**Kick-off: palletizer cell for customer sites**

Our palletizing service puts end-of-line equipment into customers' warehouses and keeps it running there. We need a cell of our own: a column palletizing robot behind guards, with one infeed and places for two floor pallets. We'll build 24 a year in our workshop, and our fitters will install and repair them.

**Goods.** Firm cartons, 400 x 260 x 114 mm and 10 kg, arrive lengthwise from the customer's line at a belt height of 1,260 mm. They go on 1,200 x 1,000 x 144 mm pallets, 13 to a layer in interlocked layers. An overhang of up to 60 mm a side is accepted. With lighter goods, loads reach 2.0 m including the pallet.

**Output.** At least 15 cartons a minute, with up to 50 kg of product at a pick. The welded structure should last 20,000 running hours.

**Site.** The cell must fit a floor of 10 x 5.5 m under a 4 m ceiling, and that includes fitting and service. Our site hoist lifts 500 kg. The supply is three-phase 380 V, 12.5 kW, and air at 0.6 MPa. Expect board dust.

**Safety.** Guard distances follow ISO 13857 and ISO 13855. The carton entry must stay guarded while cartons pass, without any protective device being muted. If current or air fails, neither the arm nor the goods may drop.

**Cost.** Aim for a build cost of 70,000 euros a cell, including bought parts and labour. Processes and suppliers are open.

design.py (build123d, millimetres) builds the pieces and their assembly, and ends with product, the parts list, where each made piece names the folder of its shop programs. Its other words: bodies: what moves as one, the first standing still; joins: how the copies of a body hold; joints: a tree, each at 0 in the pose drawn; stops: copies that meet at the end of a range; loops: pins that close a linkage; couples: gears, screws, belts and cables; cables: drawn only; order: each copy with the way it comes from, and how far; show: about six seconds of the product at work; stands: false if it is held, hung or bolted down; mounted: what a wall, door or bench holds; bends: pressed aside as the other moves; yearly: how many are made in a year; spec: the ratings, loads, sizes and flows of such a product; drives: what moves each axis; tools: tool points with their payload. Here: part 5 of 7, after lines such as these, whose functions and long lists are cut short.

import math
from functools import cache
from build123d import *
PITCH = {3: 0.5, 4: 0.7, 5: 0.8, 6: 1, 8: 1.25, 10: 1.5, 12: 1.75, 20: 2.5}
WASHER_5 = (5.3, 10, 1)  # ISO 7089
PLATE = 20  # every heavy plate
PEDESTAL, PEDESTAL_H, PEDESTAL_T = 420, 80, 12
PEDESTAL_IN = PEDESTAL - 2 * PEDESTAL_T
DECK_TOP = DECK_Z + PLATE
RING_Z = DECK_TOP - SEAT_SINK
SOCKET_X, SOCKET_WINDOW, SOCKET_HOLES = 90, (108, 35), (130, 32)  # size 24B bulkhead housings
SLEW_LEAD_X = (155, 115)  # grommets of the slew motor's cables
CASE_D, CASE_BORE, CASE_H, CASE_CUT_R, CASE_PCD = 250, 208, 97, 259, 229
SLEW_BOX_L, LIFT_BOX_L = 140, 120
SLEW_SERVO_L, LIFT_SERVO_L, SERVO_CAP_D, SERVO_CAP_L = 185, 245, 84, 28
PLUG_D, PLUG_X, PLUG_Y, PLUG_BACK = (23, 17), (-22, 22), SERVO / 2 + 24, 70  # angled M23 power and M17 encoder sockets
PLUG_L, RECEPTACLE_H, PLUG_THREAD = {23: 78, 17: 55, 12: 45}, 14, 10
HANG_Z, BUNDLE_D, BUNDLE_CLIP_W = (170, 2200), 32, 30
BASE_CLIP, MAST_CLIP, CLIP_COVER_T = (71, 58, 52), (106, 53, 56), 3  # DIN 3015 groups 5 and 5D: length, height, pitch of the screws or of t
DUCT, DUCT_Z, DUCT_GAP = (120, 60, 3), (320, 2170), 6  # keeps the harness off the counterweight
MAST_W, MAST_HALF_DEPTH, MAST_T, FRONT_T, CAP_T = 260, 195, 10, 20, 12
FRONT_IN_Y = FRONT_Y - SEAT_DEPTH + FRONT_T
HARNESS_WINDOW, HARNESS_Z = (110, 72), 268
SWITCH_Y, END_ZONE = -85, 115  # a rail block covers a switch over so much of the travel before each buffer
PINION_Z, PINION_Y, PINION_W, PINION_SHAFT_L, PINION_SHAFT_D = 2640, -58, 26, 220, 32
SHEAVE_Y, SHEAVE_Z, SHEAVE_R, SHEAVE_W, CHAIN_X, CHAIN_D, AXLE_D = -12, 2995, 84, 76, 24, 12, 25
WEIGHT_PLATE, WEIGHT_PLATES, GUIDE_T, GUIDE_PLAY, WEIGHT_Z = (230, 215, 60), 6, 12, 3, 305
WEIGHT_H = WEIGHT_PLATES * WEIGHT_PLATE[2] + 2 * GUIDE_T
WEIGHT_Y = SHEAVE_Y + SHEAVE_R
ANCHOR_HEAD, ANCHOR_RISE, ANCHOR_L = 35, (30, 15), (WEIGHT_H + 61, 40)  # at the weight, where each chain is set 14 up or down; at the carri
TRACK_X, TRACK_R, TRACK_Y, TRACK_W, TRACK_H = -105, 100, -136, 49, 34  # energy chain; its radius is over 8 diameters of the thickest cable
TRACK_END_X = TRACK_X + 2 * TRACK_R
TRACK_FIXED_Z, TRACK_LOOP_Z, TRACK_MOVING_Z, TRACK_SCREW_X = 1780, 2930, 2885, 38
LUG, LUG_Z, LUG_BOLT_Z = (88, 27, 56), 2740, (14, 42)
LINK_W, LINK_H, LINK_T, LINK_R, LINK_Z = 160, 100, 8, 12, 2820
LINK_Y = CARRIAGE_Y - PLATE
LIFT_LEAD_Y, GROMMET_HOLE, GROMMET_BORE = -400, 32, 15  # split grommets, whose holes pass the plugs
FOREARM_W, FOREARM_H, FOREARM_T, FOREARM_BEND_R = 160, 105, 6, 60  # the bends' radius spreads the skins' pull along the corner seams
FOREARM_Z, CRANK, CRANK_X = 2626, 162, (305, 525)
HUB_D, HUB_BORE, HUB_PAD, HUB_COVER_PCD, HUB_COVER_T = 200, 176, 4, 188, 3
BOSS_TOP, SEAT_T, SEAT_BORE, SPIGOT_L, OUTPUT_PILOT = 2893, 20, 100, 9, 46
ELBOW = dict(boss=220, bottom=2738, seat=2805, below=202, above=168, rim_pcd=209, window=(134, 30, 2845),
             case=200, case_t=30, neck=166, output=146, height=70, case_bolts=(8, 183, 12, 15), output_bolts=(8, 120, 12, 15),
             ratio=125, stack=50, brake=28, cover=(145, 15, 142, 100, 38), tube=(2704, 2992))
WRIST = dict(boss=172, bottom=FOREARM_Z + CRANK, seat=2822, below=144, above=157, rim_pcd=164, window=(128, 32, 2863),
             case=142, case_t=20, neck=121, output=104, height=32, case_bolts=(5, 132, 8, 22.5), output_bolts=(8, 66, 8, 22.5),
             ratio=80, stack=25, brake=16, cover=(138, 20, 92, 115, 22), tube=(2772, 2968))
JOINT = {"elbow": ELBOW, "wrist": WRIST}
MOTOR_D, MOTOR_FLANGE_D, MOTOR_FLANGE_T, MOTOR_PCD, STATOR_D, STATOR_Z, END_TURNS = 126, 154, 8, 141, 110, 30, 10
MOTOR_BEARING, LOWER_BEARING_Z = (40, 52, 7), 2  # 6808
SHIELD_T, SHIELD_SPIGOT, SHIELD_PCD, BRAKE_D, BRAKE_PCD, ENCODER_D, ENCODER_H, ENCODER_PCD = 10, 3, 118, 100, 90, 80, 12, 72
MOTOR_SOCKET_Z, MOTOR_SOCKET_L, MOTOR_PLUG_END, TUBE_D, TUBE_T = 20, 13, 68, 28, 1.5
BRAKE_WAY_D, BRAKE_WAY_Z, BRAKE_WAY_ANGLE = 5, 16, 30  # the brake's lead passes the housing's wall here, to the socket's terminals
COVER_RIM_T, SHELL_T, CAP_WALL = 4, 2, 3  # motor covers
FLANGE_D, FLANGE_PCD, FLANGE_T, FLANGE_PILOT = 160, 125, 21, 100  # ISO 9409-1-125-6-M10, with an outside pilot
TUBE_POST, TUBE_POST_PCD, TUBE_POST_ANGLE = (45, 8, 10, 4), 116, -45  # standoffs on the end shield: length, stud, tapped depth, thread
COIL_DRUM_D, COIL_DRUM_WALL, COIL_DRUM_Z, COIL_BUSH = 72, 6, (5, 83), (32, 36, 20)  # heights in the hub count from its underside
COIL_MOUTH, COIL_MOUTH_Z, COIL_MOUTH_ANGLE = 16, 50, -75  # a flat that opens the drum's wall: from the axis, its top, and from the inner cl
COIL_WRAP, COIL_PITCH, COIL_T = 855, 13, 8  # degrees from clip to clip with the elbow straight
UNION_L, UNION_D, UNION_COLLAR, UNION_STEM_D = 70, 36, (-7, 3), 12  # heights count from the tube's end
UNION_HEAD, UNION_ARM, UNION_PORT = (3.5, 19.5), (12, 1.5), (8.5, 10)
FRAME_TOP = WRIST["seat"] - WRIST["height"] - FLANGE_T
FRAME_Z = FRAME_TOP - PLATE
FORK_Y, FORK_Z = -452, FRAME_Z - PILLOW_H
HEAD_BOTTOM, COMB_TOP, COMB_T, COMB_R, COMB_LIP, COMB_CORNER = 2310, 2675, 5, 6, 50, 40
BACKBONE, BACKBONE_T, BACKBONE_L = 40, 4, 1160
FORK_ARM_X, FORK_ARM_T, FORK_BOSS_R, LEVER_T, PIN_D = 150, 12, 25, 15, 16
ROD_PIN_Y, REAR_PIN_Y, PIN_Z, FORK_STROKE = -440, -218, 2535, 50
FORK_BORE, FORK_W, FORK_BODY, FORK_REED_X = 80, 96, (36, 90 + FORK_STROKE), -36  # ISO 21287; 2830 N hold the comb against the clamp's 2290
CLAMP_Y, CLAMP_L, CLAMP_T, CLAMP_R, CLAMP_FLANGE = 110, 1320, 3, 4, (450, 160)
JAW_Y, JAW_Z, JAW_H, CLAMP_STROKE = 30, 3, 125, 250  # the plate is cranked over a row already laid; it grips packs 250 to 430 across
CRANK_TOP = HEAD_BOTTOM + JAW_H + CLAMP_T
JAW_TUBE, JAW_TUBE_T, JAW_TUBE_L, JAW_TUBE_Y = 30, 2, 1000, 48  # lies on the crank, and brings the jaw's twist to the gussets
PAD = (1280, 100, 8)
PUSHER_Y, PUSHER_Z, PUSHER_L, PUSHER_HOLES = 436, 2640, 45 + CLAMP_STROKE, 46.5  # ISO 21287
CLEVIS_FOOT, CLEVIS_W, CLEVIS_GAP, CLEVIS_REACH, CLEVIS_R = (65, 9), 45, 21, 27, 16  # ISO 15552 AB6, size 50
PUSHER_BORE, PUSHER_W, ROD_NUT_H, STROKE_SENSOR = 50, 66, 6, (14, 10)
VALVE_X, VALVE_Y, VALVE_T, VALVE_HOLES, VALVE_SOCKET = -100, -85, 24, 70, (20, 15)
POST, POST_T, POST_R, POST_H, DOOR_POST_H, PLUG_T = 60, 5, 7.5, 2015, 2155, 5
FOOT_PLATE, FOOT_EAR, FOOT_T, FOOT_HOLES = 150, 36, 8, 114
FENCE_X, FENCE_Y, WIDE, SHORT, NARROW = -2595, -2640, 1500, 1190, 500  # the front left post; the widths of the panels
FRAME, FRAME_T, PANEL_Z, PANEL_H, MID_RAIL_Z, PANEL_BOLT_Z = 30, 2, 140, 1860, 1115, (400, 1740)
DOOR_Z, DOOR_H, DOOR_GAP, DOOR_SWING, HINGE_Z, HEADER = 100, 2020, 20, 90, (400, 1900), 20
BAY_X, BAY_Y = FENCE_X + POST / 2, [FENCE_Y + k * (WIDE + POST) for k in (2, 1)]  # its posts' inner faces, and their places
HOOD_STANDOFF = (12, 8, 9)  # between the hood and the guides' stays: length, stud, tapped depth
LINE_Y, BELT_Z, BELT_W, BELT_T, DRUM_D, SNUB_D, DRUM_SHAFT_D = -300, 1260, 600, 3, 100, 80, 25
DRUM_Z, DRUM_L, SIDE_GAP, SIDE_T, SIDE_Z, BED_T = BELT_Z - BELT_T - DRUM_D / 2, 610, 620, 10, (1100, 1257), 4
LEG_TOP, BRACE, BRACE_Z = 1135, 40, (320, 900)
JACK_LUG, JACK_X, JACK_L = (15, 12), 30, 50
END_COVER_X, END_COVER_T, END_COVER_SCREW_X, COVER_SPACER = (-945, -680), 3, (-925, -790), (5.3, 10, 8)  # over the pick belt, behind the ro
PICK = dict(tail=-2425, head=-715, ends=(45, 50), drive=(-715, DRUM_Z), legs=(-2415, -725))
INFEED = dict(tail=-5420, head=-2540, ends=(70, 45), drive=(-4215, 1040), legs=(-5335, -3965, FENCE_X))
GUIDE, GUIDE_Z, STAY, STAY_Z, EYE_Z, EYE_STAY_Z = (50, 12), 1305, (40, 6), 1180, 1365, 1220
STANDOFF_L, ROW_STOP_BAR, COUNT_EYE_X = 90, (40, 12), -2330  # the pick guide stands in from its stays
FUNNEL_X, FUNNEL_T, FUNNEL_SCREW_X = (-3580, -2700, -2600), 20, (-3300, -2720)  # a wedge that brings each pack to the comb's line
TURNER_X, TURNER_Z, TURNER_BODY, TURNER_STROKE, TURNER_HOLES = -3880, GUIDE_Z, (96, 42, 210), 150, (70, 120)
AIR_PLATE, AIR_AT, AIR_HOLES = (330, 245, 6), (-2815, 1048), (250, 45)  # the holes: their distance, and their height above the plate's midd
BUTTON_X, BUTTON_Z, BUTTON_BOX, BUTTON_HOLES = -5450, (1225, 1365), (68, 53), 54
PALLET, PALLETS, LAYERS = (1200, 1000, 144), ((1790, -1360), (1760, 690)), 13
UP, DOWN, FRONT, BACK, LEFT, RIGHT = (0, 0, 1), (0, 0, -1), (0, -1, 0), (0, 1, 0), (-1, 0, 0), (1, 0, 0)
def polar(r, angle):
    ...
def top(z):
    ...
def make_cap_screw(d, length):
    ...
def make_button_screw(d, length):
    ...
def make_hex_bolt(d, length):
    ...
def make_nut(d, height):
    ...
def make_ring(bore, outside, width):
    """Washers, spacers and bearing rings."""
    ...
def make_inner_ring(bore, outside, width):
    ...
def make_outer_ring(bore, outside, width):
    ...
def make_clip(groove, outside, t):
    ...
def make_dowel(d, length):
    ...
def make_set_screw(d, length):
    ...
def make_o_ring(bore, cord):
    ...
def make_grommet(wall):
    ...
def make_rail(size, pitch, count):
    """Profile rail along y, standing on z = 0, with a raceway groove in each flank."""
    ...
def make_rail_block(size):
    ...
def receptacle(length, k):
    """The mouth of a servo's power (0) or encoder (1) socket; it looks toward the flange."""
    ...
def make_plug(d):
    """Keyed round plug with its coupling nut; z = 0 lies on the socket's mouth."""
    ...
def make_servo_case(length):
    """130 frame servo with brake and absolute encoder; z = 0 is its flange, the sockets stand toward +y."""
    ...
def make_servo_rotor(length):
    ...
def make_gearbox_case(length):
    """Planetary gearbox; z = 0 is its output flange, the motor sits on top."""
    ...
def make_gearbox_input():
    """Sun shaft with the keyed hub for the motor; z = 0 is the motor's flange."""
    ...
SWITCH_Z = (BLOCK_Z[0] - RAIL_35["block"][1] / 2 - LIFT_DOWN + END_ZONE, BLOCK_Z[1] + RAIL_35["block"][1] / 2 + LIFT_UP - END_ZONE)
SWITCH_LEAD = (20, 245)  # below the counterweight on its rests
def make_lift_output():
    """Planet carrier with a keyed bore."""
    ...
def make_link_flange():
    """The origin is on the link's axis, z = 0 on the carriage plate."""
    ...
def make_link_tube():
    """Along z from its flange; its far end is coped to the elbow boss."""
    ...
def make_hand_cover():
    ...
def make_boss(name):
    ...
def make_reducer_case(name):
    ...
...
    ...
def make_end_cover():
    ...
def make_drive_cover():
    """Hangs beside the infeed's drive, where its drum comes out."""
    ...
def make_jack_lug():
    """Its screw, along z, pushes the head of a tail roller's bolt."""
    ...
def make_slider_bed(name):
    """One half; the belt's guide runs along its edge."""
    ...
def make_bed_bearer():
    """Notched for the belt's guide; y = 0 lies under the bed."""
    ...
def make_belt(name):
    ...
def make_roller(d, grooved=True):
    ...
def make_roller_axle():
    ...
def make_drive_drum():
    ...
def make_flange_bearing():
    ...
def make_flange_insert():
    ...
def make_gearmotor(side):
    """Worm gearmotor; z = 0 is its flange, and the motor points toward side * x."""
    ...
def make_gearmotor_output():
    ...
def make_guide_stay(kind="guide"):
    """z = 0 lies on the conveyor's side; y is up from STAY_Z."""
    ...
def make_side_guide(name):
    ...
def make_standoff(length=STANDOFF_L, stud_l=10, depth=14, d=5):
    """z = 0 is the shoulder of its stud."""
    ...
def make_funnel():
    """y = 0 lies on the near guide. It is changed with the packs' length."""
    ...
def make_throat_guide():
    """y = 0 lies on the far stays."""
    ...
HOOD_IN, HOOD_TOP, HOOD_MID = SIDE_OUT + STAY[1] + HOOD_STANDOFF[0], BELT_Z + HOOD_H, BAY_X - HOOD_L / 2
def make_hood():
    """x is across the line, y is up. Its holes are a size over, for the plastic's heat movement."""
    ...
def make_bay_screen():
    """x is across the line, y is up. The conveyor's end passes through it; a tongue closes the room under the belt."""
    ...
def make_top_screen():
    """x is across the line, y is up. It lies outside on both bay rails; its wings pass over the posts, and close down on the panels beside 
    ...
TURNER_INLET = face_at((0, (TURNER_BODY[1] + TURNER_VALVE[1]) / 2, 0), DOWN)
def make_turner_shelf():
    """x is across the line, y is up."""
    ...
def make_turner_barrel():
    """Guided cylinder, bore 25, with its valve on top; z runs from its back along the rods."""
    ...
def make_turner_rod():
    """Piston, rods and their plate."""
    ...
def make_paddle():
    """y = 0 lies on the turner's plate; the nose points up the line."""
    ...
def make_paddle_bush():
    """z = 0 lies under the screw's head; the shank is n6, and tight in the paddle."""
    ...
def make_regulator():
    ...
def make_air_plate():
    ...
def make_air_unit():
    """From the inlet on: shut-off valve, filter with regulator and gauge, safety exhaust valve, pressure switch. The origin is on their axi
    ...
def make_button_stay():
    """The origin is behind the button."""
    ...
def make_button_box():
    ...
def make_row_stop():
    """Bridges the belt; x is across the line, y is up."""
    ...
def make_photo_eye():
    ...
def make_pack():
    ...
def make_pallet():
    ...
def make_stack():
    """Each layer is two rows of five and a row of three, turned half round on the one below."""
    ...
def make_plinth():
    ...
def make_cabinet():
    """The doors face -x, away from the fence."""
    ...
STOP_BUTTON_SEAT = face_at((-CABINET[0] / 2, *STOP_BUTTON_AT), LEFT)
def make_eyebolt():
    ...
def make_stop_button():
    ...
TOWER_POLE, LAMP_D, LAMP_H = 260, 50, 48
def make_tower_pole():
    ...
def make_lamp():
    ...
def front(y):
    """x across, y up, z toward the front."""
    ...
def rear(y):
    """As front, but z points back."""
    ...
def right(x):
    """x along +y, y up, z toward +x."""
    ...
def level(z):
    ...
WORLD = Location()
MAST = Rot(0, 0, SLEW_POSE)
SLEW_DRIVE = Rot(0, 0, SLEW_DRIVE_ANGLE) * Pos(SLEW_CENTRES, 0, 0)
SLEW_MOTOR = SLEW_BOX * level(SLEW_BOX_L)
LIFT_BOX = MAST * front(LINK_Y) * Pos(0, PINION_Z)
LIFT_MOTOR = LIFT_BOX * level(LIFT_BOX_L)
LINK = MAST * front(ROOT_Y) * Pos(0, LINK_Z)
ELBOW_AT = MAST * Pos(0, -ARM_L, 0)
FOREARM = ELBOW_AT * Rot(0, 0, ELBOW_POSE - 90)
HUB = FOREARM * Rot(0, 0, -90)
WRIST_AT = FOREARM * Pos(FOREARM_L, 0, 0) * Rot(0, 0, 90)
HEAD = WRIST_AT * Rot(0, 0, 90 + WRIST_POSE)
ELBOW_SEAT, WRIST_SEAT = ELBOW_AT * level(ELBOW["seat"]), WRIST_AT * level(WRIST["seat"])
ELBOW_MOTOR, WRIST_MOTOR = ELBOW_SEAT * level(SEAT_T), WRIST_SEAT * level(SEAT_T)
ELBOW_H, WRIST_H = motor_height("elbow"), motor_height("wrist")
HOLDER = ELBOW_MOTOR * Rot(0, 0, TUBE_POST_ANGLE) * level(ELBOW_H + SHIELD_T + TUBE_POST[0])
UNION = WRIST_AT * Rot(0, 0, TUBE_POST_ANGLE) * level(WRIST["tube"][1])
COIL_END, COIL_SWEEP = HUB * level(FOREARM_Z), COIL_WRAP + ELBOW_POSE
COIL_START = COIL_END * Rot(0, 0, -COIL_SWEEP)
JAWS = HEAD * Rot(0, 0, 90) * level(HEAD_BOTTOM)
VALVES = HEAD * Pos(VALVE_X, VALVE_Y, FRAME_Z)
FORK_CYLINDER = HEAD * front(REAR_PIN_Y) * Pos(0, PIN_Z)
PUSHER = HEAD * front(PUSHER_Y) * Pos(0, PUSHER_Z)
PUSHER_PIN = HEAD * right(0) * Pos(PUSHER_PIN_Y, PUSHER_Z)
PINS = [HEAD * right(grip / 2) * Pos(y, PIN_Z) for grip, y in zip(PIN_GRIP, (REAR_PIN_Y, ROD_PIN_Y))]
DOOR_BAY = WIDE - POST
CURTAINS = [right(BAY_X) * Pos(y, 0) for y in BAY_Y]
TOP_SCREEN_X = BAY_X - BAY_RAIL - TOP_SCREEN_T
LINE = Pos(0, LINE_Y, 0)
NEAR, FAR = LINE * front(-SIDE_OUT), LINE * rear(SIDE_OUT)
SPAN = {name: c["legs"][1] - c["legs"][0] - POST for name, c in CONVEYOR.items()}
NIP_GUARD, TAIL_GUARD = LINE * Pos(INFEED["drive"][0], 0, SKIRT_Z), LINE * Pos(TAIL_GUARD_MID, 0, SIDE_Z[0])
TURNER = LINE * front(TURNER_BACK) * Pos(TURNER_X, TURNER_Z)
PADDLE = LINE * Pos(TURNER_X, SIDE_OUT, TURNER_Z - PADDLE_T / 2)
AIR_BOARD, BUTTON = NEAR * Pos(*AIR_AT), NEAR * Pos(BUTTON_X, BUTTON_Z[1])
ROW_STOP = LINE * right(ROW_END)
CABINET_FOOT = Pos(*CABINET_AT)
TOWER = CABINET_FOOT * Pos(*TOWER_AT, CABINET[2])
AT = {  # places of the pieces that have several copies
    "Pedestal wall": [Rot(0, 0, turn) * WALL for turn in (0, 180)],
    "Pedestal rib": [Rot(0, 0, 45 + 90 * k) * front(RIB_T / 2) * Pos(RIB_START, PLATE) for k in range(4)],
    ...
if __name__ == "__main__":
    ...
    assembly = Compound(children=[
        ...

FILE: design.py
        MAST * front(LINK_Y) * Pos(0, LINK_Z) * make_link_flange(),  # Link flange-1
        *[place * make_cap_screw(12, 60) for place in AT["Root screw"]],  # Root screw
        *[place * make_dowel(10, 30) for place in AT["Root dowel"]],  # Root dowel
        LINK * make_link_tube(),  # Link tube-1
        *[place * make_grommet(LINK_T) for place in AT["Link grommet"]],  # Link grommet
        *[place * make_hand_cover() for place in AT["Hand cover"]],  # Hand cover
        *[place * make_button_screw(5, 10) for place in AT["Hand cover screw"]],  # Hand cover screw
        LIFT_BOX * make_gearbox_case(LIFT_BOX_L),  # Lift gearbox-1
        LIFT_BOX * make_lift_output(),  # Lift gearbox output-1
        LIFT_MOTOR * make_gearbox_input(),  # Lift gearbox input-1
        *[place * make_cap_screw(10, 30) for place in AT["Lift gearbox screw"]],  # Lift gearbox screw
        LIFT_MOTOR * make_servo_case(LIFT_SERVO_L),  # Lift motor-1
        LIFT_MOTOR * make_servo_rotor(LIFT_SERVO_L),  # Lift motor rotor-1
        *[place * make_cap_screw(8, 25) for place in AT["Lift motor screw"]],  # Lift motor screw
        *[place * make_plug(PLUG_D[0]) for place in AT["Power plug"]],  # Power plug
        *[place * make_plug(PLUG_D[1]) for place in AT["Encoder plug"]],  # Encoder plug
        # Elbow
        ELBOW_SEAT * make_boss("elbow"),  # Elbow boss-1
        ELBOW_SEAT * make_reducer_case("elbow"),  # Elbow reducer-1
        HUB * level(ELBOW["seat"]) * make_reducer_output("elbow"),  # Elbow reducer output-1
        ELBOW_SEAT * make_reducer_input("elbow"),  # Elbow reducer input-1
        *[place * make_cap_screw(8, 45) for place in AT["Elbow reducer screw"]],  # Elbow reducer screw
        ELBOW_MOTOR * make_motor_housing("elbow"),  # Elbow motor housing-1
        ELBOW_MOTOR * level(SEAL_GROOVE_Z + SEAL_GROOVE_W / 2) * make_o_ring(*SEAL),  # Elbow motor seal-1
        *[place * make_cap_screw(6, 20) for place in AT["Elbow motor screw"]],  # Elbow motor screw
        ELBOW_MOTOR * level(STATOR_Z) * make_stator("elbow"),  # Elbow stator-1
        ELBOW_MOTOR * level(STATOR_Z + END_TURNS) * make_rotor("elbow"),  # Elbow rotor-1
        ELBOW_MOTOR * make_motor_shaft("elbow"),  # Elbow motor shaft-1
        *[place * make_outer_ring(*MOTOR_BEARING) for place in AT["Elbow bearing outer"]],  # Elbow bearing outer
        *[place * make_inner_ring(*MOTOR_BEARING) for place in AT["Elbow bearing inner"]],  # Elbow bearing inner
        ELBOW_MOTOR * level(ELBOW_H) * make_end_shield(),  # Elbow end shield-1
        *[place * make_cap_screw(4, 20) for place in AT["Elbow shield screw"]],  # Elbow shield screw
        ELBOW_MOTOR * level(ELBOW_H + SHIELD_T) * make_brake_body("elbow"),  # Elbow brake-1
        ELBOW_MOTOR * level(ELBOW_H + SHIELD_T) * make_brake_disc(),  # Elbow brake disc-1
        *[place * make_cap_screw(4, 35) for place in AT["Elbow brake screw"]],  # Elbow brake screw
        ELBOW_MOTOR * level(encoder_z("elbow")) * make_encoder_head(),  # Elbow encoder-1
        ELBOW_MOTOR * level(encoder_z("elbow")) * make_encoder_ring(),  # Elbow encoder ring-1
        *[place * make_cap_screw(3, 20) for place in AT["Elbow encoder screw"]],  # Elbow encoder screw
        ELBOW_MOTOR * MOTOR_SOCKET_SEAT.location * make_motor_socket(),  # Elbow motor socket-1
        ELBOW_MOTOR * MOTOR_SOCKET_SEAT.location * make_motor_plug(),  # Elbow motor plug-1
        ELBOW_AT * level(ELBOW["tube"][0]) * make_cable_tube("elbow"),  # Elbow cable tube-1
        *[place * make_standoff(*TUBE_POST) for place in AT["Holder standoff"]],  # Holder standoff
        HOLDER * make_tube_holder(),  # Tube holder-1
        *[place * make_cap_screw(4, 16) for place in AT["Holder screw"]],  # Holder screw
        *[place * make_set_screw(4, 8) for place in AT["Tube set screw"]],  # Tube set screw
        COIL_START * Rot(0, 0, COIL_MOUTH_ANGLE) * make_coil_drum(),  # Coil drum-1
        *[place * make_coil_clip() for place in AT["Coil clip"]],  # Coil clip
        *[place * make_button_screw(4, 8) for place in AT["Coil clip screw"]],  # Coil clip screw
        ELBOW_AT * level(BOSS_TOP) * make_cover_rim("elbow"),  # Elbow cover rim-1
        *[place * make_cover_shell("elbow") for place in AT["Elbow cover shell"]],  # Elbow cover shell
        ELBOW_AT * level(BOSS_TOP + ELBOW["cover"][2] - SHELL_T) * make_cover_lid("elbow"),  # Elbow cover lid-1
        ELBOW_AT * level(BOSS_TOP + ELBOW["cover"][2]) * make_cover_dome("elbow"),  # Elbow cover dome-1
        *[place * make_button_screw(4, 12) for place in AT["Elbow cover screw"]],  # Elbow cover screw
        # Forearm
        HUB * level(FOREARM_Z) * make_elbow_hub(),  # Elbow hub-1
        HUB * level(FOREARM_Z + COIL_BUSH_Z) * make_ring(*COIL_BUSH),  # Hub bush-1
        *[place * make_cap_screw(8, 40) for place in AT["Hub screw"]],  # Hub screw
        HUB * level(FOREARM_Z - HUB_COVER_T) * make_hub_cover(),  # Hub cover-1
        *[place * make_button_screw(5, 12) for place in AT["Hub cover screw"]],  # Hub cover screw
        FOREARM * front(FOREARM_W / 2) * Pos(0, FOREARM_Z) * make_forearm_side(),  # Forearm side-1
        FOREARM * front(-FOREARM_IN / 2) * Pos(0, FOREARM_Z) * make_forearm_side(hand_hole=True),  # Forearm hatch side-1
        FOREARM * front(0) * Pos(0, FOREARM_Z) * make_forearm_skin(1),  # Forearm top-1
        FOREARM * front(0) * Pos(0, FOREARM_Z) * make_forearm_skin(-1),  # Forearm bottom-1
        # Wrist
        WRIST_SEAT * make_boss("wrist"),  # Wrist boss-1
        WRIST_SEAT * make_reducer_case("wrist"),  # Wrist reducer-1
        HEAD * level(WRIST["seat"]) * make_reducer_output("wrist"),  # Wrist reducer output-1
        WRIST_SEAT * make_reducer_input("wrist"),  # Wrist reducer input-1
        *[place * make_cap_screw(5, 30) for place in AT["Wrist reducer screw"]],  # Wrist reducer screw
        WRIST_MOTOR * make_motor_housing("wrist"),  # Wrist motor housing-1
        WRIST_MOTOR * level(SEAL_GROOVE_Z + SEAL_GROOVE_W / 2) * make_o_ring(*SEAL),  # Wrist motor seal-1
        *[place * make_cap_screw(6, 20) for place in AT["Wrist motor screw"]],  # Wrist motor screw
        WRIST_MOTOR * level(STATOR_Z) * make_stator("wrist"),  # Wrist stator-1
        WRIST_MOTOR * level(STATOR_Z + END_TURNS) * make_rotor("wrist"),  # Wrist rotor-1
        WRIST_MOTOR * make_motor_shaft("wrist"),  # Wrist motor shaft-1
        *[place * make_outer_ring(*MOTOR_BEARING) for place in AT["Wrist bearing outer"]],  # Wrist bearing outer
        *[place * make_inner_ring(*MOTOR_BEARING) for place in AT["Wrist bearing inner"]],  # Wrist bearing inner
        WRIST_MOTOR * level(WRIST_H) * make_end_shield(),  # Wrist end shield-1
        *[place * make_cap_screw(4, 20) for place in AT["Wrist shield screw"]],  # Wrist shield screw
        WRIST_MOTOR * level(WRIST_H + SHIELD_T) * make_brake_body("wrist"),  # Wrist brake-1
        WRIST_MOTOR * level(WRIST_H + SHIELD_T) * make_brake_disc(),  # Wrist brake disc-1
        *[place * make_cap_screw(4, 25) for place in AT["Wrist brake screw"]],  # Wrist brake screw
        WRIST_MOTOR * level(encoder_z("wrist")) * make_encoder_head(),  # Wrist encoder-1
        WRIST_MOTOR * level(encoder_z("wrist")) * make_encoder_ring(),  # Wrist encoder ring-1
        *[place * make_cap_screw(3, 16) for place in AT["Wrist encoder screw"]],  # Wrist encoder screw
        WRIST_MOTOR * MOTOR_SOCKET_SEAT.location * make_motor_socket(),  # Wrist motor socket-1
        WRIST_MOTOR * MOTOR_SOCKET_SEAT.location * make_motor_plug(),  # Wrist motor plug-1
        WRIST_AT * level(WRIST["tube"][0]) * make_cable_tube("wrist"),  # Wrist cable tube-1
        UNION * make_union_barrel(),  # Rotary union barrel-1
        UNION * make_union_stem(),  # Rotary union stem-1
        UNION * Pos(*HOLDER_HOLES[0], UNION_ARM_Z - TUBE_POST[0]) * make_standoff(*TUBE_POST),  # Union standoff-1
        UNION * Pos(*HOLDER_HOLES[0], UNION_ARM_Z + UNION_ARM[1]) * make_button_screw(4, 8),  # Union screw-1
        WRIST_AT * level(BOSS_TOP) * make_cover_rim("wrist"),  # Wrist cover rim-1
        *[place * make_cover_shell("wrist") for place in AT["Wrist cover shell"]],  # Wrist cover shell
        WRIST_AT * level(BOSS_TOP + WRIST["cover"][2] - SHELL_T) * make_cover_lid("wrist"),  # Wrist cover lid-1
        WRIST_AT * level(BOSS_TOP + WRIST["cover"][2]) * make_cover_dome("wrist"),  # Wrist cover dome-1
        *[place * make_button_screw(4, 12) for place in AT["Wrist cover screw"]],  # Wrist cover screw
        # Head
        HEAD * level(FRAME_TOP + FLANGE_T) * make_tool_flange(),  # Tool flange-1
        *[place * make_cap_screw(8, 35) for place in AT["Flange screw"]],  # Flange screw
        HEAD * Pos(*FLANGE_DOWEL, FRAME_TOP - 15) * make_dowel(10, 30),  # Flange dowel-1
        HEAD * level(FRAME_Z) * make_head_frame(),  # Head frame-1
        *[place * make_cap_screw(10, 35) for place in AT["Head screw"]],  # Head screw
        *[place * make_pillow_block() for place in AT["Pillow block"]],  # Pillow block
        *[place * make_bearing_insert() for place in AT["Pillow insert"]],  # Pillow insert
        *[place * make_set_screw(6, 8) for place in AT["Insert screw"]],  # Insert screw
        *[place * make_cap_screw(10, 30) for place in AT["Pillow screw"]],  # Pillow screw
        HEAD * right(0) * Pos(REAR_PIN_Y, PIN_Z) * make_cylinder_hanger(),  # Cylinder hanger-1
        *[place * make_cap_screw(10, 40) for place in AT["Hanger screw"]],  # Hanger screw
        FORK_CYLINDER * make_fork_barrel(),  # Fork cylinder-1
        FORK_CYLINDER * make_fork_rod(),  # Fork cylinder rod-1
        PINS[0] * make_clevis_pin(PIN_GRIP[0]),  # Rear pin-1
        PINS[1] * make_clevis_pin(PIN_GRIP[1]),  # Rod pin-1
        PINS[0] * level(-PIN_GRIP[0] - 1.52) * make_clip(PIN_GROOVE[0], 23, 1.3),  # Rear pin clip-1
        PINS[1] * level(-PIN_GRIP[1] - 1.52) * make_clip(PIN_GROOVE[0], 23, 1.3),  # Rod pin clip-1
        *[place * make_reed_switch() for place in AT["Fork reed switch"]],  # Fork reed switch
        JAWS * make_comb(),  # Comb-1
        HEAD * right(0) * Pos(FORK_Y, COMB_TOP - BACKBONE / 2) * make_backbone(),  # Backbone-1
        HEAD * right(0) * Pos(FORK_Y, FORK_Z) * make_fork_shaft(),  # Fork shaft-1
        *[place * make_fork_arm() for place in AT["Fork arm"]],  # Fork arm
        HEAD * right(-LEVER_T / 2) * Pos(ROD_PIN_Y, PIN_Z) * make_fork_lever(),  # Fork lever-1
        *[place * make_rail(20, CLAMP_RAIL_PITCH, CLAMP_RAIL_BOLTS) for place in AT["Clamp rail"]],  # Clamp rail
        *[place * make_cap_screw(5, 20) for place in AT["Clamp rail screw"]],  # Clamp rail screw
        PUSHER_PIN * level(-PLATE / 2) * make_pusher_bracket(),  # Pusher bracket-1
        *[place * make_cap_screw(8, 35) for place in AT["Bracket screw"]],  # Bracket screw
        PUSHER * make_pusher_barrel(),  # Clamp cylinder-1
        PUSHER * make_pusher_clevis(),  # Clamp clevis-1
        *[place * make_cap_screw(8, 25) for place in AT["Cylinder screw"]],  # Cylinder screw
        PUSHER_PIN * level(CLEVIS_W / 2) * make_clevis_pin(CLEVIS_W),  # Clamp pin-1
        PUSHER_PIN * Rot(0, 0, 90) * level(-CLEVIS_W / 2 - 1.52) * make_clip(PIN_GROOVE[0], 23, 1.3),  # Clamp pin clip-1
        VALVES * make_valve_island(),  # Valve island-1
        VALVES * VALVE_RECEPTACLE.location * make_plug(12),  # Valve plug-1
        *[place * make_button_screw(5, 35) for place in AT["Valve screw"]],  # Valve screw
        *[place * make_rail_block(20) for place in AT["Clamp block"]],  # Clamp block
        JAWS * make_clamp_plate(),  # Clamp plate-1
        *[place * make_clamp_rib() for place in AT["Clamp rib"]],  # Clamp rib
        HEAD * rear(CLAMP_Y + CLAMP_T) * Pos(0, PUSHER_Z) * make_push_bar(),  # Push bar-1
        HEAD * right(-JAW_TUBE_L / 2) * Pos(JAW_TUBE_Y, CRANK_TOP + JAW_TUBE / 2) * make_tube(JAW_TUBE, JAW_TUBE_T, JAW_TUBE_L),  # Jaw tube-1
        *[place * make_jaw_gusset() for place in AT["Jaw gusset"]],  # Jaw gusset
        HEAD * front(JAW_Y) * Pos(0, HEAD_BOTTOM + 10 + PAD[1] / 2) * make_grip_pad(),  # Grip pad-1
        *[place * make_cap_screw(5, 8) for place in AT["Clamp screw"]],  # Clamp screw
        PUSHER * make_pusher_rod(),  # Clamp cylinder rod-1
        *[place * make_nut(12, ROD_NUT_H) for place in AT["Rod nut"]],  # Rod nut
        # Fence and doors
        *[place * make_foot_plate() for place in AT["Foot plate"]],  # Foot plate
        *[place * make_post(POST_H) for place in AT["Fence post"]],  # Fence post
        *[place * make_bay_post() for place in AT["Bay post"]],  # Bay post
        *[place * make_bay_rail() for place in AT["Bay rail"]],  # Bay rail

        LINE * right(BAY_X) * make_bay_screen(),  # Bay screen-1
        *[place * make_ring(*WASHER_5) for place in AT["Screen washer"]],  # Screen washer
        *[place * make_button_screw(5, 16) for place in AT["Screen screw"]],  # Screen screw
        LINE * right(TOP_SCREEN_X) * make_top_screen(),  # Top screen-1
        *[place * make_ring(*WASHER_5) for place in AT["Top screen washer"]],  # Top screen washer
        *[place * make_button_screw(5, 20) for place in AT["Top screen screw"]],  # Top screen screw
        *[place * make_post(DOOR_POST_H) for place in AT["Door post"]],  # Door post
        *[place * make_tube_plug() for place in AT["Tube plug"]],  # Tube plug
        *[place * make_panel_stile() for place in AT["Panel stile"]],  # Panel stile
        *[place * make_panel_rail(WIDE) for place in AT["Wide rail"]],  # Wide rail
        *[place * make_mesh(WIDE, PANEL_H) for place in AT["Wide mesh"]],  # Wide mesh
        *[place * make_panel_rail(SHORT) for place in AT["Short rail"]],  # Short rail
        *[place * make_mesh(SHORT, PANEL_H) for place in AT["Short mesh"]],  # Short mesh
        *[place * make_panel_rail(NARROW) for place in AT["Narrow rail"]],  # Narrow rail
        *[place * make_mesh(NARROW, PANEL_H) for place in AT["Narrow mesh"]],  # Narrow mesh
        *[place * make_cap_screw(5, 10) for place in AT["Panel screw"]],  # Panel screw
        *[place * make_tube(HEADER, FRAME_T, DOOR_BAY) for place in AT["Door header"]],  # Door header
        *[place * make_hinge_leaf() for place in AT["Hinge leaf"]],  # Hinge leaf
        *[place * make_lock_plate() for place in AT["Lock plate"]],  # Lock plate
        *[place * make_door_lock() for place in AT["Door lock"]],  # Door lock
        *[place * make_cap_screw(6, 50) for place in AT["Lock screw"]],  # Lock screw
        *[place * make_stop_button() for place in AT["Door stop button"]],  # Door stop button
        *[place * make_tube(FRAME, FRAME_T, DOOR_H) for place in AT["Hinge stile"]],  # Hinge stile
        *[place * make_lock_stile() for place in AT["Lock stile"]],  # Lock stile
        *[place * make_panel_rail(WIDE) for place in AT["Door rail"]],  # Door rail
        *[place * make_mesh(WIDE, DOOR_H) for place in AT["Door mesh"]],  # Door mesh
        *[place * make_hinge_eye() for place in AT["Hinge eye"]],  # Hinge eye
        *[place * make_door_handle() for place in AT["Door handle"]],  # Door handle
        *[place * make_rivet_nut() for place in AT["Rivet nut"]],  # Rivet nut
        *[place * make_cap_screw(5, 60) for place in AT["Handle screw"]],  # Handle screw
        *[place * make_escape_lever() for place in AT["Escape lever"]],  # Escape lever
        CURTAINS[0] * make_curtain(-1),  # Curtain sender-1
        CURTAINS[1] * make_curtain(1),  # Curtain receiver-1
        *[place * make_cap_screw(5, 35) for place in AT["Curtain screw"]],  # Curtain screw
        # Conveyors
        *[place * make_tube(POST, POST_T, LEG_TOP - FOOT_T, POST_R) for place in AT["Pick leg"]],  # Pick leg
        *[place * make_infeed_leg() for place in AT["Infeed leg"]],  # Infeed leg
        *[place * make_tube(BRACE, FRAME_T, 2 * SIDE_OUT) for place in AT["Pick cross brace"]],  # Pick cross brace
        *[place * make_tube(BRACE, FRAME_T, SPAN["pick"]) for place in AT["Pick long brace"]],  # Pick long brace
        *[place * make_conveyor_side("pick") for place in AT["Pick side"]],  # Pick side
        *[place * make_slider_bed("pick") for place in AT["Pick bed"]],  # Pick bed
        *[place * make_bed_bearer() for place in AT["Pick bearer"]],  # Pick bearer
        LINE * front(0) * make_belt("pick"),  # Pick belt-1
        NEAR * Pos(*PICK["drive"]) * make_gearmotor(-1),  # Pick gearmotor-1
        *[place * make_tube(BRACE, FRAME_T, 2 * SIDE_OUT) for place in AT["Infeed cross brace"]],  # Infeed cross brace
        *[place * make_tube(BRACE, FRAME_T, SPAN["infeed"]) for place in AT["Infeed long brace"]],  # Infeed long brace
        *[place * make_conveyor_side("infeed") for place in AT["Infeed side"]],  # Infeed side
        *[place * make_slider_bed("infeed") for place in AT["Infeed bed"]],  # Infeed bed
        *[place * make_bed_bearer() for place in AT["Infeed bearer"]],  # Infeed bearer
        LINE * front(0) * make_belt("infeed"),  # Infeed belt-1
        NEAR * Pos(*INFEED["drive"]) * make_gearmotor(1),  # Infeed gearmotor-1
        *[place * make_gearmotor_output() for place in AT["Gearmotor output"]],  # Gearmotor output
        *[place * make_drive_drum() for place in AT["Drive drum"]],  # Drive drum
        *[place * make_flange_bearing() for place in AT["Flange bearing"]],  # Flange bearing
        *[place * make_flange_insert() for place in AT["Flange insert"]],  # Flange insert
        *[place * make_hex_bolt(10, 25) for place in AT["Gearmotor bolt"]],  # Gearmotor bolt
        *[place * make_hex_bolt(10, 25) for place in AT["Bearing bolt"]],  # Bearing bolt
        *[place * make_roller(DRUM_D) for place in AT["End roller"]],  # End roller
        *[place * make_roller_axle() for place in AT["End roller axle"]],  # End roller axle
        *[place * make_roller(SNUB_D, grooved=False) for place in AT["Snub roller"]],  # Snub roller
        *[place * make_roller_axle() for place in AT["Snub roller axle"]],  # Snub roller axle
        *[place * make_cap_screw(10, 25) for place in AT["Near roller bolt"]],  # Near roller bolt
        *[place * make_cap_screw(10, 25) for place in AT["Far roller bolt"]],  # Far roller bolt
        *[place * make_jack_lug() for place in AT["Jack lug"]],  # Jack lug
        *[place * make_hex_bolt(6, JACK_L) for place in AT["Jack screw"]],  # Jack screw
        NIP_GUARD * make_nip_guard("drive"),  # Nip guard-1
        TAIL_GUARD * make_nip_guard("tail"),  # Tail guard-1
        *[place * make_button_screw(5, 12) for place in AT["Guard screw"]],  # Guard screw
        LINE * level(SIDE_Z[1]) * make_transfer_plate(),  # Transfer plate-1
        *[place * make_button_screw(5, 12) for place in AT["Transfer screw"]],  # Transfer screw
        LINE * level(SIDE_Z[1] + COVER_SPACER[2]) * make_end_cover(),  # End cover-1
        *[place * make_ring(*COVER_SPACER) for place in AT["Cover spacer"]],  # Cover spacer
        *[place * make_button_screw(5, 20) for place in AT["End cover screw"]],  # End cover screw
        NEAR * make_drive_cover(),  # Drive cover-1
        *[place * make_button_screw(5, 12) for place in AT["Drive cover screw"]],  # Drive cover screw
        *[place * make_guide_stay("pick") for place in AT["Pick stay"]],  # Pick stay
        *[place * make_guide_stay() for place in AT["Guide stay"]],  # Guide stay
        *[place * make_guide_stay("eye") for place in AT["Eye stay"]],  # Eye stay
        *[place * make_standoff() for place in AT["Standoff"]],  # Standoff
        NEAR * Pos(0, GUIDE_Z, -STANDOFF_L - GUIDE[1]) * make_side_guide("pick"),  # Pick guide-1
        NEAR * Pos(0, GUIDE_Z, -GUIDE[1]) * make_side_guide("infeed"),  # Infeed guide-1
        LINE * front(SIDE_OUT) * Pos(0, GUIDE_Z) * make_side_guide("entry"),  # Entry guide-1
        LINE * Pos(0, SIDE_OUT, GUIDE_Z - FUNNEL_T / 2) * make_throat_guide(),  # Throat guide-1
        *[place * make_button_screw(5, 16) for place in AT["Near guide screw"]],  # Near guide screw
        *[place * make_button_screw(5, 16) for place in AT["Far guide screw"]],  # Far guide screw
        LINE * Pos(0, GUIDE[1] - SIDE_OUT, GUIDE_Z - FUNNEL_T / 2) * make_funnel(),  # Funnel-1
        *[place * make_button_screw(5, 30) for place in AT["Funnel screw"]],  # Funnel screw
        LINE * right(HOOD_MID) * make_hood(),  # Hood-1
        *[place * make_standoff(*HOOD_STANDOFF) for place in AT["Hood standoff"]],  # Hood standoff
        *[place * make_ring(*WASHER_5) for place in AT["Hood washer"]],  # Hood washer
        *[place * make_button_screw(5, 16) for place in AT["Hood screw"]],  # Hood screw
        LINE * right(TURNER_X) * make_turner_shelf(),  # Turner shelf-1
        TURNER * make_turner_barrel(),  # Turner cylinder-1
        TURNER * make_turner_rod(),  # Turner rod-1
        *[place * make_cap_screw(6, 16) for place in AT["Turner screw"]],  # Turner screw
        PADDLE * make_paddle(),  # Paddle-1
        *[place * make_paddle_bush() for place in AT["Paddle bush"]],  # Paddle bush
        *[place * make_cap_screw(6, 30) for place in AT["Paddle screw"]],  # Paddle screw
        TURNER * TURNER_INLET.location * make_regulator(),  # Turner regulator-1
        AIR_BOARD * make_air_plate(),  # Air plate-1
        AIR_BOARD * Pos(0, AIR_HOLES[1], AIR_PLATE[2]) * make_air_unit(),  # Air unit-1
        *[place * make_cap_screw(6, 10) for place in AT["Air unit screw"]],  # Air unit screw
        BUTTON * make_button_stay(),  # Button stay-1
        BUTTON * level(STAY[1]) * make_button_box(),  # Button box-1
        *[place * make_cap_screw(4, 60) for place in AT["Button box screw"]],  # Button box screw
        BUTTON * level(STAY[1] + BUTTON_BOX[1]) * make_stop_button(),  # Infeed stop button-1
        ROW_STOP * make_row_stop(),  # Row stop-1
        *[place * make_photo_eye() for place in AT["Photo eye"]],  # Photo eye
        # Goods and cabinet
        *[place * make_pack() for place in AT["Pack"]],  # Pack
        *[place * make_pallet() for place in AT["Pallet"]],  # Pallet
        Pos(*PALLETS[1], PALLET[2]) * make_stack(),  # Stack-1
        CABINET_FOOT * make_plinth(),  # Plinth-1
        CABINET_FOOT * make_cabinet(),  # Cabinet-1
        *[place * make_eyebolt() for place in AT["Eyebolt"]],  # Eyebolt
        CABINET_FOOT * STOP_BUTTON_SEAT.location * make_stop_button(),  # Stop button-1
        TOWER * make_tower_pole(),  # Signal tower-1
        TOWER * level(TOWER_POLE) * make_lamp(),  # Green lamp-1
        TOWER * level(TOWER_POLE + LAMP_H) * make_lamp(),  # Amber lamp-1
        TOWER * level(TOWER_POLE + 2 * LAMP_H) * make_lamp(),  # Red lamp-1
    ])


# ================================================================ The product

S235, S355, DC01, C45 = "mild steel S235", "structural steel S355", "steel DC01", "steel C45"
AL6061, POM = "aluminium 6061-T6", "acetal (POM)"
GREY, BRONZE = "#a9b5c1 paint", "#7a6f52 paint"
SLEWING_RING = "four-point ball slewing ring 280 x 500 x 75, sealed, external gear module 5, 98 teeth"
SLEW_GEARBOX, LIFT_GEARBOX = "planetary gearbox, 142 frame, 60:1, splined shaft ISO 14 8 x 36 x 42", "planetary gearbox, 142 frame, 8:1, keyed bore"
SLEW_SERVO = "AC servo motor 400 V 3 kW 9.5 Nm 3000 rpm, with brake and absolute safety encoder"
LIFT_SERVO = "AC servo motor 400 V 4 kW 12.7 Nm 3000 rpm, with brake and absolute safety encoder"
LIFT_GUIDE, CLAMP_GUIDE = "linear roller guide, size 35, C 58 kN, rail 2640, greased from the top", "linear ball guide, size 20, rail 460"
ELBOW_REDUCER = "hollow cycloidal reducer, size 200, 125:1, 890 Nm, tilting 3300 Nm (6600 in an emergency stop), with main bearings and lip seals"
WRIST_REDUCER = "hollow strain wave reducer, size 32, 80:1, with crossed roller bearing and lip seals"
ELBOW_KIT = "frameless servo motor 110 x 50, 400 V 2 kW 6.4 Nm 3000 rpm"
WRIST_KIT = "frameless servo motor 110 x 25, 400 V 0.75 kW 2.4 Nm 3000 rpm"
ELBOW_BRAKE, WRIST_BRAKE = "spring-applied hollow brake 12 Nm 24 V 20 W", "flat spring-applied hollow brake 4 Nm 24 V 12 W"
ENCODER = "hollow multi-turn absolute safety encoder, 20 bit, 5 V, with clamp hub"
MOTOR_SOCKET, MOTOR_PLUG = (f"keyed push-pull power {half} M12, 630 V 12 A, 5 pins and earth" for half in ("socket", "plug"))
FORK_AIR = "compact pneumatic cylinder ISO 21287 80 x 50, with clevises and two reed switches"
CLAMP_AIR = f"compact pneumatic cylinder ISO 21287 50 x 250, male rod thread M12x1.25 extended to {ROD_THREAD}, with stroke sensor"
VALVE_ISLAND = "valve island 24 V 2 W a coil: two 5/3 solenoid valves, piloted check valves, 3/2 NC vent valve, pressure switch, flow controls and silencers"
ENERGY_CHAIN = "energy chain 28 x 43, R 100, with end brackets"
ROTARY_UNION = "pneumatic rotary union with slip ring: one passage 1 MPa for tube 8, 12 rings 24 V 2 A, with clamp collar and torque arm"
BRUSH = "self-adhesive brush strip, nylon bristles 45 long, cut to length"


def made(folder, material, finish, **more):
    return {"folder": folder, "material": material, "finish": finish, **more}


def bought(name, finish=None, **more):
    return {"bought": name, **({"finish": finish} if finish else {}), **more}


def grease_nipple():
    return bought("grease nipple DIN 71412 A M8x1", "zinc steel", material="steel", threads=stud(8, 0, -5.5, pitch=1))


def tube_post():
    length, stud_l, depth, d = TUBE_POST
    return bought(f"hexagon standoff M{d} x {length}, male and female", "zinc steel", material="steel", threads=[*stud(d, 0, -stud_l), *tapped([(0, 0)], d, top(length), depth)])


def stop_button(name="emergency stop button 22 mm, two NC contacts"):
    return bought(name, "#c0281e plastic", material="PA6", threads=stud(22, 0, -18, pitch=1))


def xyz(frame, *point):
    return [round(v, 3) for v in (frame * Pos(*point)).position]


def way(frame, direction):
    return [round(v, 6) for v in (frame * Pos(*direction)).position - frame.position]


def tapped(points, d, on, depth, pitch=None):
    return [{"male": False, "d": d, "pitch": pitch or PITCH[d], "from": xyz(on.location, *p, 0), "to": xyz(on.location, *p, -depth)} for p in points]


def stud(d, z0, z1, pitch=None):
    return [{"male": True, "d": d, "pitch": pitch or PITCH[d], "from": [0, 0, z0], "to": [0, 0, z1]}]


def receptacle_thread(d, mouth):
    return [{**tapped([(0, 0)], d, mouth, PLUG_THREAD + 1, pitch=1)[0], "male": True}]


def servo_threads(length):
    return [thread for k, d in enumerate(PLUG_D) for thread in receptacle_thread(d, receptacle(length, k))]


def every(*names):
    """All copies of the pieces named; a name with its number stands for that copy."""
    return [c for n in names for c in ([n] if n[0] == "@" or n.rpartition("-")[2].isdigit() else [f"{n}-{k + 1}" for k in range(len(AT.get(n, "1")))])]


def some(name, k, count=1):
    """The k-th set of count copies."""
    return every(name)[k * count:(k + 1) * count]


def join(kind, first, *others):
    return [[a, b, kind] for a in every(first) for b in every(*others)]


def start(*names):
    return {"put": every(*names)}


def put(frame, direction, travel, *names):
    return {"put": every(*names), "from": way(frame, direction), "travel": travel}


def along_path(frame, moves, *names):
    return {"put": every(*names), "path": [way(frame, move) for move in moves]}


def rail_steps(frame, direction, screws, blocks, shift, covered):
    """The blocks are run aside for the screws that they cover."""
    hidden = [f"{screws}-{k + 1}" for k in covered]
    return [put(frame, direction, 150, *[s for s in every(screws) if s not in hidden]),
            {**put(frame, direction, 150, *hidden), "aside": {b: way(frame, shift) for b in every(blocks)}}]


def sprung(*names):
    """Rubber rings and circlips, which are opened to go on."""
    return {"put": every(*names), "in_place": "opened"}


def group(name, *steps):
    return {"group": name, "steps": list(steps)}


def hinge(name, on, moves, frame, at=(0, 0, 0), axis=UP, **more):
    return {"name": name, "type": "hinge", "on": on, "moves": moves, "at": xyz(frame, *at), "axis": way(frame, axis), **more}


def slide(name, on, moves, frame, at, axis, travel, **more):
    return {"name": name, "type": "slide", "on": on, "moves": moves, "at": xyz(frame, *at), "axis": way(frame, axis), "range": travel, **more}


# ---- Cables


def stops(body, frame, *points):
    """Corners of a cable's way: x, y, z and, if it isn't the cable's own, a bend radius."""
    return [(body, Vector(xyz(frame, *p[:3])), p[3] if len(p) > 3 else None) for p in points]


def alongside(line, offset):
    """A cable's place in a bundle that follows line, starting offset from its first point."""
    ways = [(b[1] - a[1]).normalized() for a, b in zip(line, line[1:])]
    out = [(line[0][0], line[0][1] + offset, line[0][2])]
    for (body, point, r), a, b in zip(line[1:], ways, [*ways[1:], ways[-1]]):
        mitre, last = (a + b).normalized(), out[-1][1]
        out.append((body, last + a * ((point - last).dot(mitre) / a.dot(mitre)), r))
    return out


def cable(d, finish, line):
    """Rounds each corner to a little over three diameters."""
    ways = [(b[1] - a[1]).normalized() for a, b in zip(line, line[1:])]
    through = [(line[0][0], line[0][1], ways[0])]
    for (body, point, r), a, b in zip(line[1:], ways, ways[1:]):
        half, r = math.acos(min(a.dot(b), 1)) / 2, r or 3.2 * d
        if half < 0.01:
            through.append((body, point, a))
            continue
        through.append((body, point - a * r * math.tan(half), a))
        if half > 0.5:
            through.append((body, point + (b - a).normalized() * r * (1 / math.cos(half) - 1), (a + b).normalized()))
        through.append((body, point + b * r * math.tan(half), b))
    through.append((line[-1][0], line[-1][1], ways[-1]))
    through = [t for t, before in zip(through, [None, *through]) if not before or (t[1] - before[1]).length > 0.5]
    return {"d": d, "finish": finish, "through": [[body, [round(v, 2) for v in p], [round(v, 4) for v in w]] for body, p, w in through]}


POWER, SIGNAL, AIR = "#e2711d rubber", "#2e8b3d rubber", "#2a6fd6 plastic"
TRACK_MID, BUNDLE_R, LOOP_Z, LOOP = TRACK_Y - TRACK_W / 2, 40, PLATE + PEDESTAL_H / 2, 120
LANE_Z = ELBOW["window"][2]
# In the energy chain the lines lie in two layers of four; they leave the carriage in two columns, one pair above the other.
HALF_PITCH, TRACK_SLOTS, WINDOW_LEVELS, SPREAD_Y = 6.5, (-145.5, -157.5, -167.5, -177), (2794, 2807, 2822, 2833), (-268, -345)
# In the base and the mast they and the two switch leads form a round bundle. Each one's place in it: outward in the turn above the mast's clip, and back.
BUNDLE = [(10, 0), (4.5, 10), (-2, 3.5), (-7, 8.5), (7.5, -9.5), (0, -6), (-3, -12.5), (-8.5, 0.5), (-12, 7), (-4, 13)]
RETURN_X, HANG_Y, FAN_Z = -38, FRONT_IN_Y + MAST_CLIP[1] / 2, (HARNESS_Z + 150, TRACK_FIXED_Z - 150)  # where the bundle comes down again, and where it fans out to the chain's layers
# The coil's lines are laced into a band, from the bottom up: wrist power, air, wrist encoder, head cable. The corners of each one's way through the drum:
# the height at which it leaves the tube's line, a point in the mouth, and how far before the clip and at what height it joins the band.
COIL_WAYS = [(55, (-17, -30, 23), 29, 5), (65, (-17, -41, 34), 23, 13), (69, (4, -20, 37), 26, 20), (69, (-2, -30, 49), 20, 26)]
COIL_R, COIL_STEP, COIL_EASE = ((COIL_DRUM_D + COIL_T) / 2, (HUB_BORE - COIL_T) / 2 - 0.1), 45, 7  # it springs off the drum within so many steps
COIL_RISE, COIL_RISE_R, COIL_EXIT = 36, 50, 60  # behind the hub's clip the band climbs to the window, and leaves the wall at this angle


def hanging(k):
    """Line k from the base's clip up to the mast's, over, and down again to the duct's mouth."""
    (out, back), half = BUNDLE[k], BUNDLE_CLIP_W / 2 + 5
    (low, high), r = HANG_Z, MAST_CLIP[2] / 2 + out
    turn = [(r, high - half), (r, high + half + r, r), (-r, high + half + r, r), (-r, high - half), (RETURN_X - out, DUCT_Z[0])]
    return [*stops("base", WORLD, (out, back, low + half)), *stops("mast", MAST, *[(x, HANG_Y + back, *rest) for x, *rest in turn])]


def harness(k, x, z):
    """Line k, from the base socket round a slack loop, up and down the mast and through the energy chain, to x, z in the first link."""
    out, y, column, exit_z = HALF_PITCH * (1 if k < 4 else -1), TRACK_SLOTS[k % 4], HALF_PITCH * (1 if k % 2 else -1), WINDOW_LEVELS[k // 2]
    (across, back), low, r = BUNDLE[k], HARNESS_Z - 5, TRACK_R + out
    to_socket = stops("base", WORLD, (0, 0, DECK_TOP), (0, 0, LOOP_Z, BUNDLE_R), (LOOP, 0, LOOP_Z, BUNDLE_R), (LOOP, -LOOP, LOOP_Z, BUNDLE_R),
                      (-20, -LOOP, LOOP_Z, BUNDLE_R), (-100, -SOCKET_X, LOOP_Z, BUNDLE_R), (4 - PEDESTAL_IN / 2, -SOCKET_X, LOOP_Z))
    to_chain = stops("mast", MAST, (RETURN_X, HANG_Y, DUCT_Z[0]), (RETURN_X, HANG_Y, low, BUNDLE_R), (TRACK_X + 3 * BUNDLE_R, TRACK_MID, low, BUNDLE_R),
                     (TRACK_X, TRACK_MID, low, BUNDLE_R), (TRACK_X, TRACK_MID, FAN_Z[0]))
    return [*alongside(to_socket, Vector(across, back))[::-1], *hanging(k), *alongside(to_chain, Vector(way(MAST, (-across, back, 0))))[1:],
            *stops("mast", MAST, (TRACK_X - out, y, FAN_Z[1]), (TRACK_X - out, y, TRACK_FIXED_Z)),
            *stops("arm", MAST, (TRACK_X - out, y, TRACK_LOOP_Z + r, r), (TRACK_END_X + out, y, TRACK_LOOP_Z + r, r), (TRACK_END_X + out, y, exit_z),
                   (column, y, exit_z), (column, SPREAD_Y[0], exit_z), (x, SPREAD_Y[1], z))]


def up_cover(body, frame, corner, lane_z, top_z):
    """Up a corner of the motor cover."""
    return stops(body, frame, (corner[0], 220, lane_z), (*corner, lane_z), (*corner, top_z))


def coil(z, lane):
    """From the drum's clip outward to the hub's, and through the window into the forearm. The lacing is left out"""
    (inner, outer), count, half = COIL_R, round(COIL_SWEEP / COIL_STEP), math.radians(COIL_STEP / 2)
    even = [outer - COIL_PITCH * (count - 1 - k) * COIL_STEP / 360 for k in range(count)]
    radii = [r - (even[0] - inner) * max(1 - k / COIL_EASE, 0) ** 2 for k, r in enumerate(even)]
    turns = [(*polar(r / math.cos(half), COIL_STEP * (k + 0.5)), z, 0.95 * r) for k, r in enumerate(radii)]
    (c, s), on_wall = polar(1, COIL_EXIT), [(*polar(outer + 2, COIL_EXIT * (k + 0.5) / 2), z + k * COIL_RISE / 2, COIL_RISE_R) for k in (0, 1)]
    climb = [*on_wall, (lane, (outer - lane * c) / s, z + COIL_RISE - lane / 2)]
    return [*stops("arm", COIL_START, *turns[:count // 2]), *stops("forearm", COIL_START, *turns[count // 2:]), *stops("forearm", COIL_END, *climb)]


def along_forearm(y, z):
    return stops("forearm", FOREARM, (CRANK_X[0], y, z), (CRANK_X[1], y, z + CRANK), (CRANK_X[1] + 120, y, z + CRANK))


def to_wrist(k, corner, centre, tier, z):
    """Over the elbow's motor, down its tube and round the coil."""
    (leave_z, mouth, before, band_z), top_z = COIL_WAYS[tier], ELBOW["tube"][1] + 26
    return [*harness(k, corner[0], LANE_Z), *up_cover("arm", ELBOW_AT, corner, LANE_Z, top_z), *stops("arm", ELBOW_AT, (*centre, top_z), (*centre, FOREARM_Z + leave_z)),
            *stops("arm", COIL_START, mouth, (COIL_R[0], -before, band_z)), *coil(band_z, centre[1]), *along_forearm(-centre[1], z)]


def to_union(corner, side):
    y, z = UNION_PORT
    return [*up_cover("forearm", WRIST_AT, corner, WRIST["window"][2], WRIST["tube"][1] + z), *stops("forearm", UNION, (-UNION_D / 2, side * y, z))]


def to_head(centre, port, turn_y, reach=0):
    """From the union down the tube, and close under the frame, above the clamp plate's path, to the valve island's back or to a plug that reaches out from it."""
    x, z = VALVE_X + port[0], FRAME_Z - port[1]
    return [*stops("head", WRIST_AT, (*centre, WRIST["tube"][1] - UNION_L), (*centre, z)), *stops("head", HEAD, (x, turn_y, z), (x, VALVE_BACK + reach, z))]


def plug_end(plug, length):
    return PLUG_X[plug], PLUG_Y, length - PLUG_BACK - PLUG_L[PLUG_D[plug]] + PLUG_THREAD


def to_lift_motor(k, plug, z):
    x = PLUG_X[plug]
    return [*harness(k, x, z), *stops("arm", MAST, (x, LIFT_LEAD_Y, z), (x, LIFT_LEAD_Y, PINION_Z + PLUG_Y)), *stops("arm", LIFT_MOTOR, plug_end(plug, LIFT_SERVO_L))]


def to_joint_motor(body, frame):
    return stops(body, frame, (0, 220, MOTOR_SOCKET_Z), (0, MOTOR_D / 2 + MOTOR_PLUG_END, MOTOR_SOCKET_Z))

def to_slew_motor(plug):
    x, y, start_y, reach = PLUG_X[plug], SLEW_LEAD_X[plug], SOCKET_X + 15 * (1 - plug), CASE_D / 2 + 25
    return [*stops("base", WORLD, (4 - PEDESTAL_IN / 2, start_y, LOOP_Z), (-100, start_y, LOOP_Z), (0, y, LOOP_Z), (xyz(SLEW_DRIVE, x, reach, 0)[0], y, LOOP_Z)),
            *stops("base", SLEW_DRIVE, (x, reach, LOOP_Z), (x, reach, RING_Z + CASE_H + 20)),
            *stops("base", SLEW_MOTOR, (x, PLUG_Y, 0), plug_end(plug, SLEW_SERVO_L))]


def to_limit_switch(k):
    x, (y, z), side = -MAST_W / 2, SWITCH_LEAD, 5 * k - 2.5
    on_wall = [(x - 2.5, y + side, z + 110), (x - 2.5, y + side, SWITCH_Z[k] - 100)] if k else []
    out, back = BUNDLE[8 + k]
    return [*stops("base", WORLD, (4 - PEDESTAL_IN / 2, SOCKET_X - 25 + side, LOOP_Z), (-60, SOCKET_X - 25 + side, LOOP_Z), (out, back, LOOP_Z)), *hanging(8 + k),
            *stops("mast", MAST, (RETURN_X - out, HANG_Y + back, z), (-90, y + side, z), (x - 20, y + side, z),
                   (x - 20, y + side, z + 60), *on_wall, (x - 50, SWITCH_Y + 35, SWITCH_Z[k]), (x - 50, SWITCH_Y, SWITCH_Z[k]), (x - 32, SWITCH_Y, SWITCH_Z[k]))]


def phase_leads(body, frame):
    return [cable(2, colour, stops(body, frame, (x, MOTOR_D / 2 - 10, MOTOR_SOCKET_Z), (x, 46, MOTOR_SOCKET_Z), (x, 46, STATOR_Z)))
            for x, colour in ((-3.5, "brown rubber"), (0, "black rubber"), (3.5, "grey rubber"))]


def brake_lead(body, frame, name):
    """From the socket's terminals under the stator, through the wall and up the housing to the brake's coil."""
    inside, outside, coil = (polar(r, BRAKE_WAY_ANGLE) for r in (38, MOTOR_D / 2 + 10, BRAKE_D / 2))
    z = encoder_z(name) - 5
    return stops(body, frame, (0, MOTOR_D / 2 - 10, BRAKE_WAY_Z), (0, 38, BRAKE_WAY_Z), (*inside, BRAKE_WAY_Z), (*outside, BRAKE_WAY_Z), (*outside, z), (*coil, z))


def to_encoder(body, frame, name, corner, lane_z):
    z = JOINT[name]["seat"] + SEAT_T + encoder_z(name) + ENCODER_H / 2
    return stops(body, frame, (corner, 220, lane_z), (corner, corner, lane_z), (corner, corner, z), (*polar(ENCODER_D / 2 + 4, 45), z))


def leaf_chain(x):
    y0, y1, z = SHEAVE_Y - SHEAVE_R, WEIGHT_Y, SHEAVE_Z + SHEAVE_R
    return [*stops("arm", MAST, (x, y0, LUG_Z + LUG[2] + ANCHOR_RISE[1] + ANCHOR_HEAD)), *stops("mast", MAST, (x, y0, z, SHEAVE_R), (x, y1, z, SHEAVE_R)),
            *stops("counterweight", MAST, (x, y1, WEIGHT_Z + WEIGHT_H + ANCHOR_RISE[0] + ANCHOR_HEAD))]


def head_line(*points, end=None):
    line = stops("head", HEAD, *points)
    return line[:-2] + [(end or "head", p, r) for _, p, r in line[-2:]]


def to_fork(x, y, *points):
    """From the valve island's front, down to the fork cylinder."""
    return head_line((x, VALVE_Y - 115, FRAME_Z - 14), (x, y, FRAME_Z - 14), *points, end="fork barrel")


VALVE_BACK, HOSE_Z, DROP_Y = VALVE_Y + 12, FRAME_Z - 9, CLAMP_Y + CLAMP_FLANGE[1] + 35  # the lines to the clamp cylinder come down behind the clamp plate's flange
FORK_PORTS, PUSHER_PORTS = (REAR_PIN_Y - FORK_BODY[0] - 10, REAR_PIN_Y - FORK_BODY[1] + 10), (PUSHER_Y - 8, PUSHER_Y - PUSHER_L + 8)
REED_ENDS, REED_LEAD_Z = (REAR_PIN_Y - FORK_REED_Z[0] + 14, REAR_PIN_Y - FORK_REED_Z[1] - 14), PIN_Z + FORK_W / 2 + 3
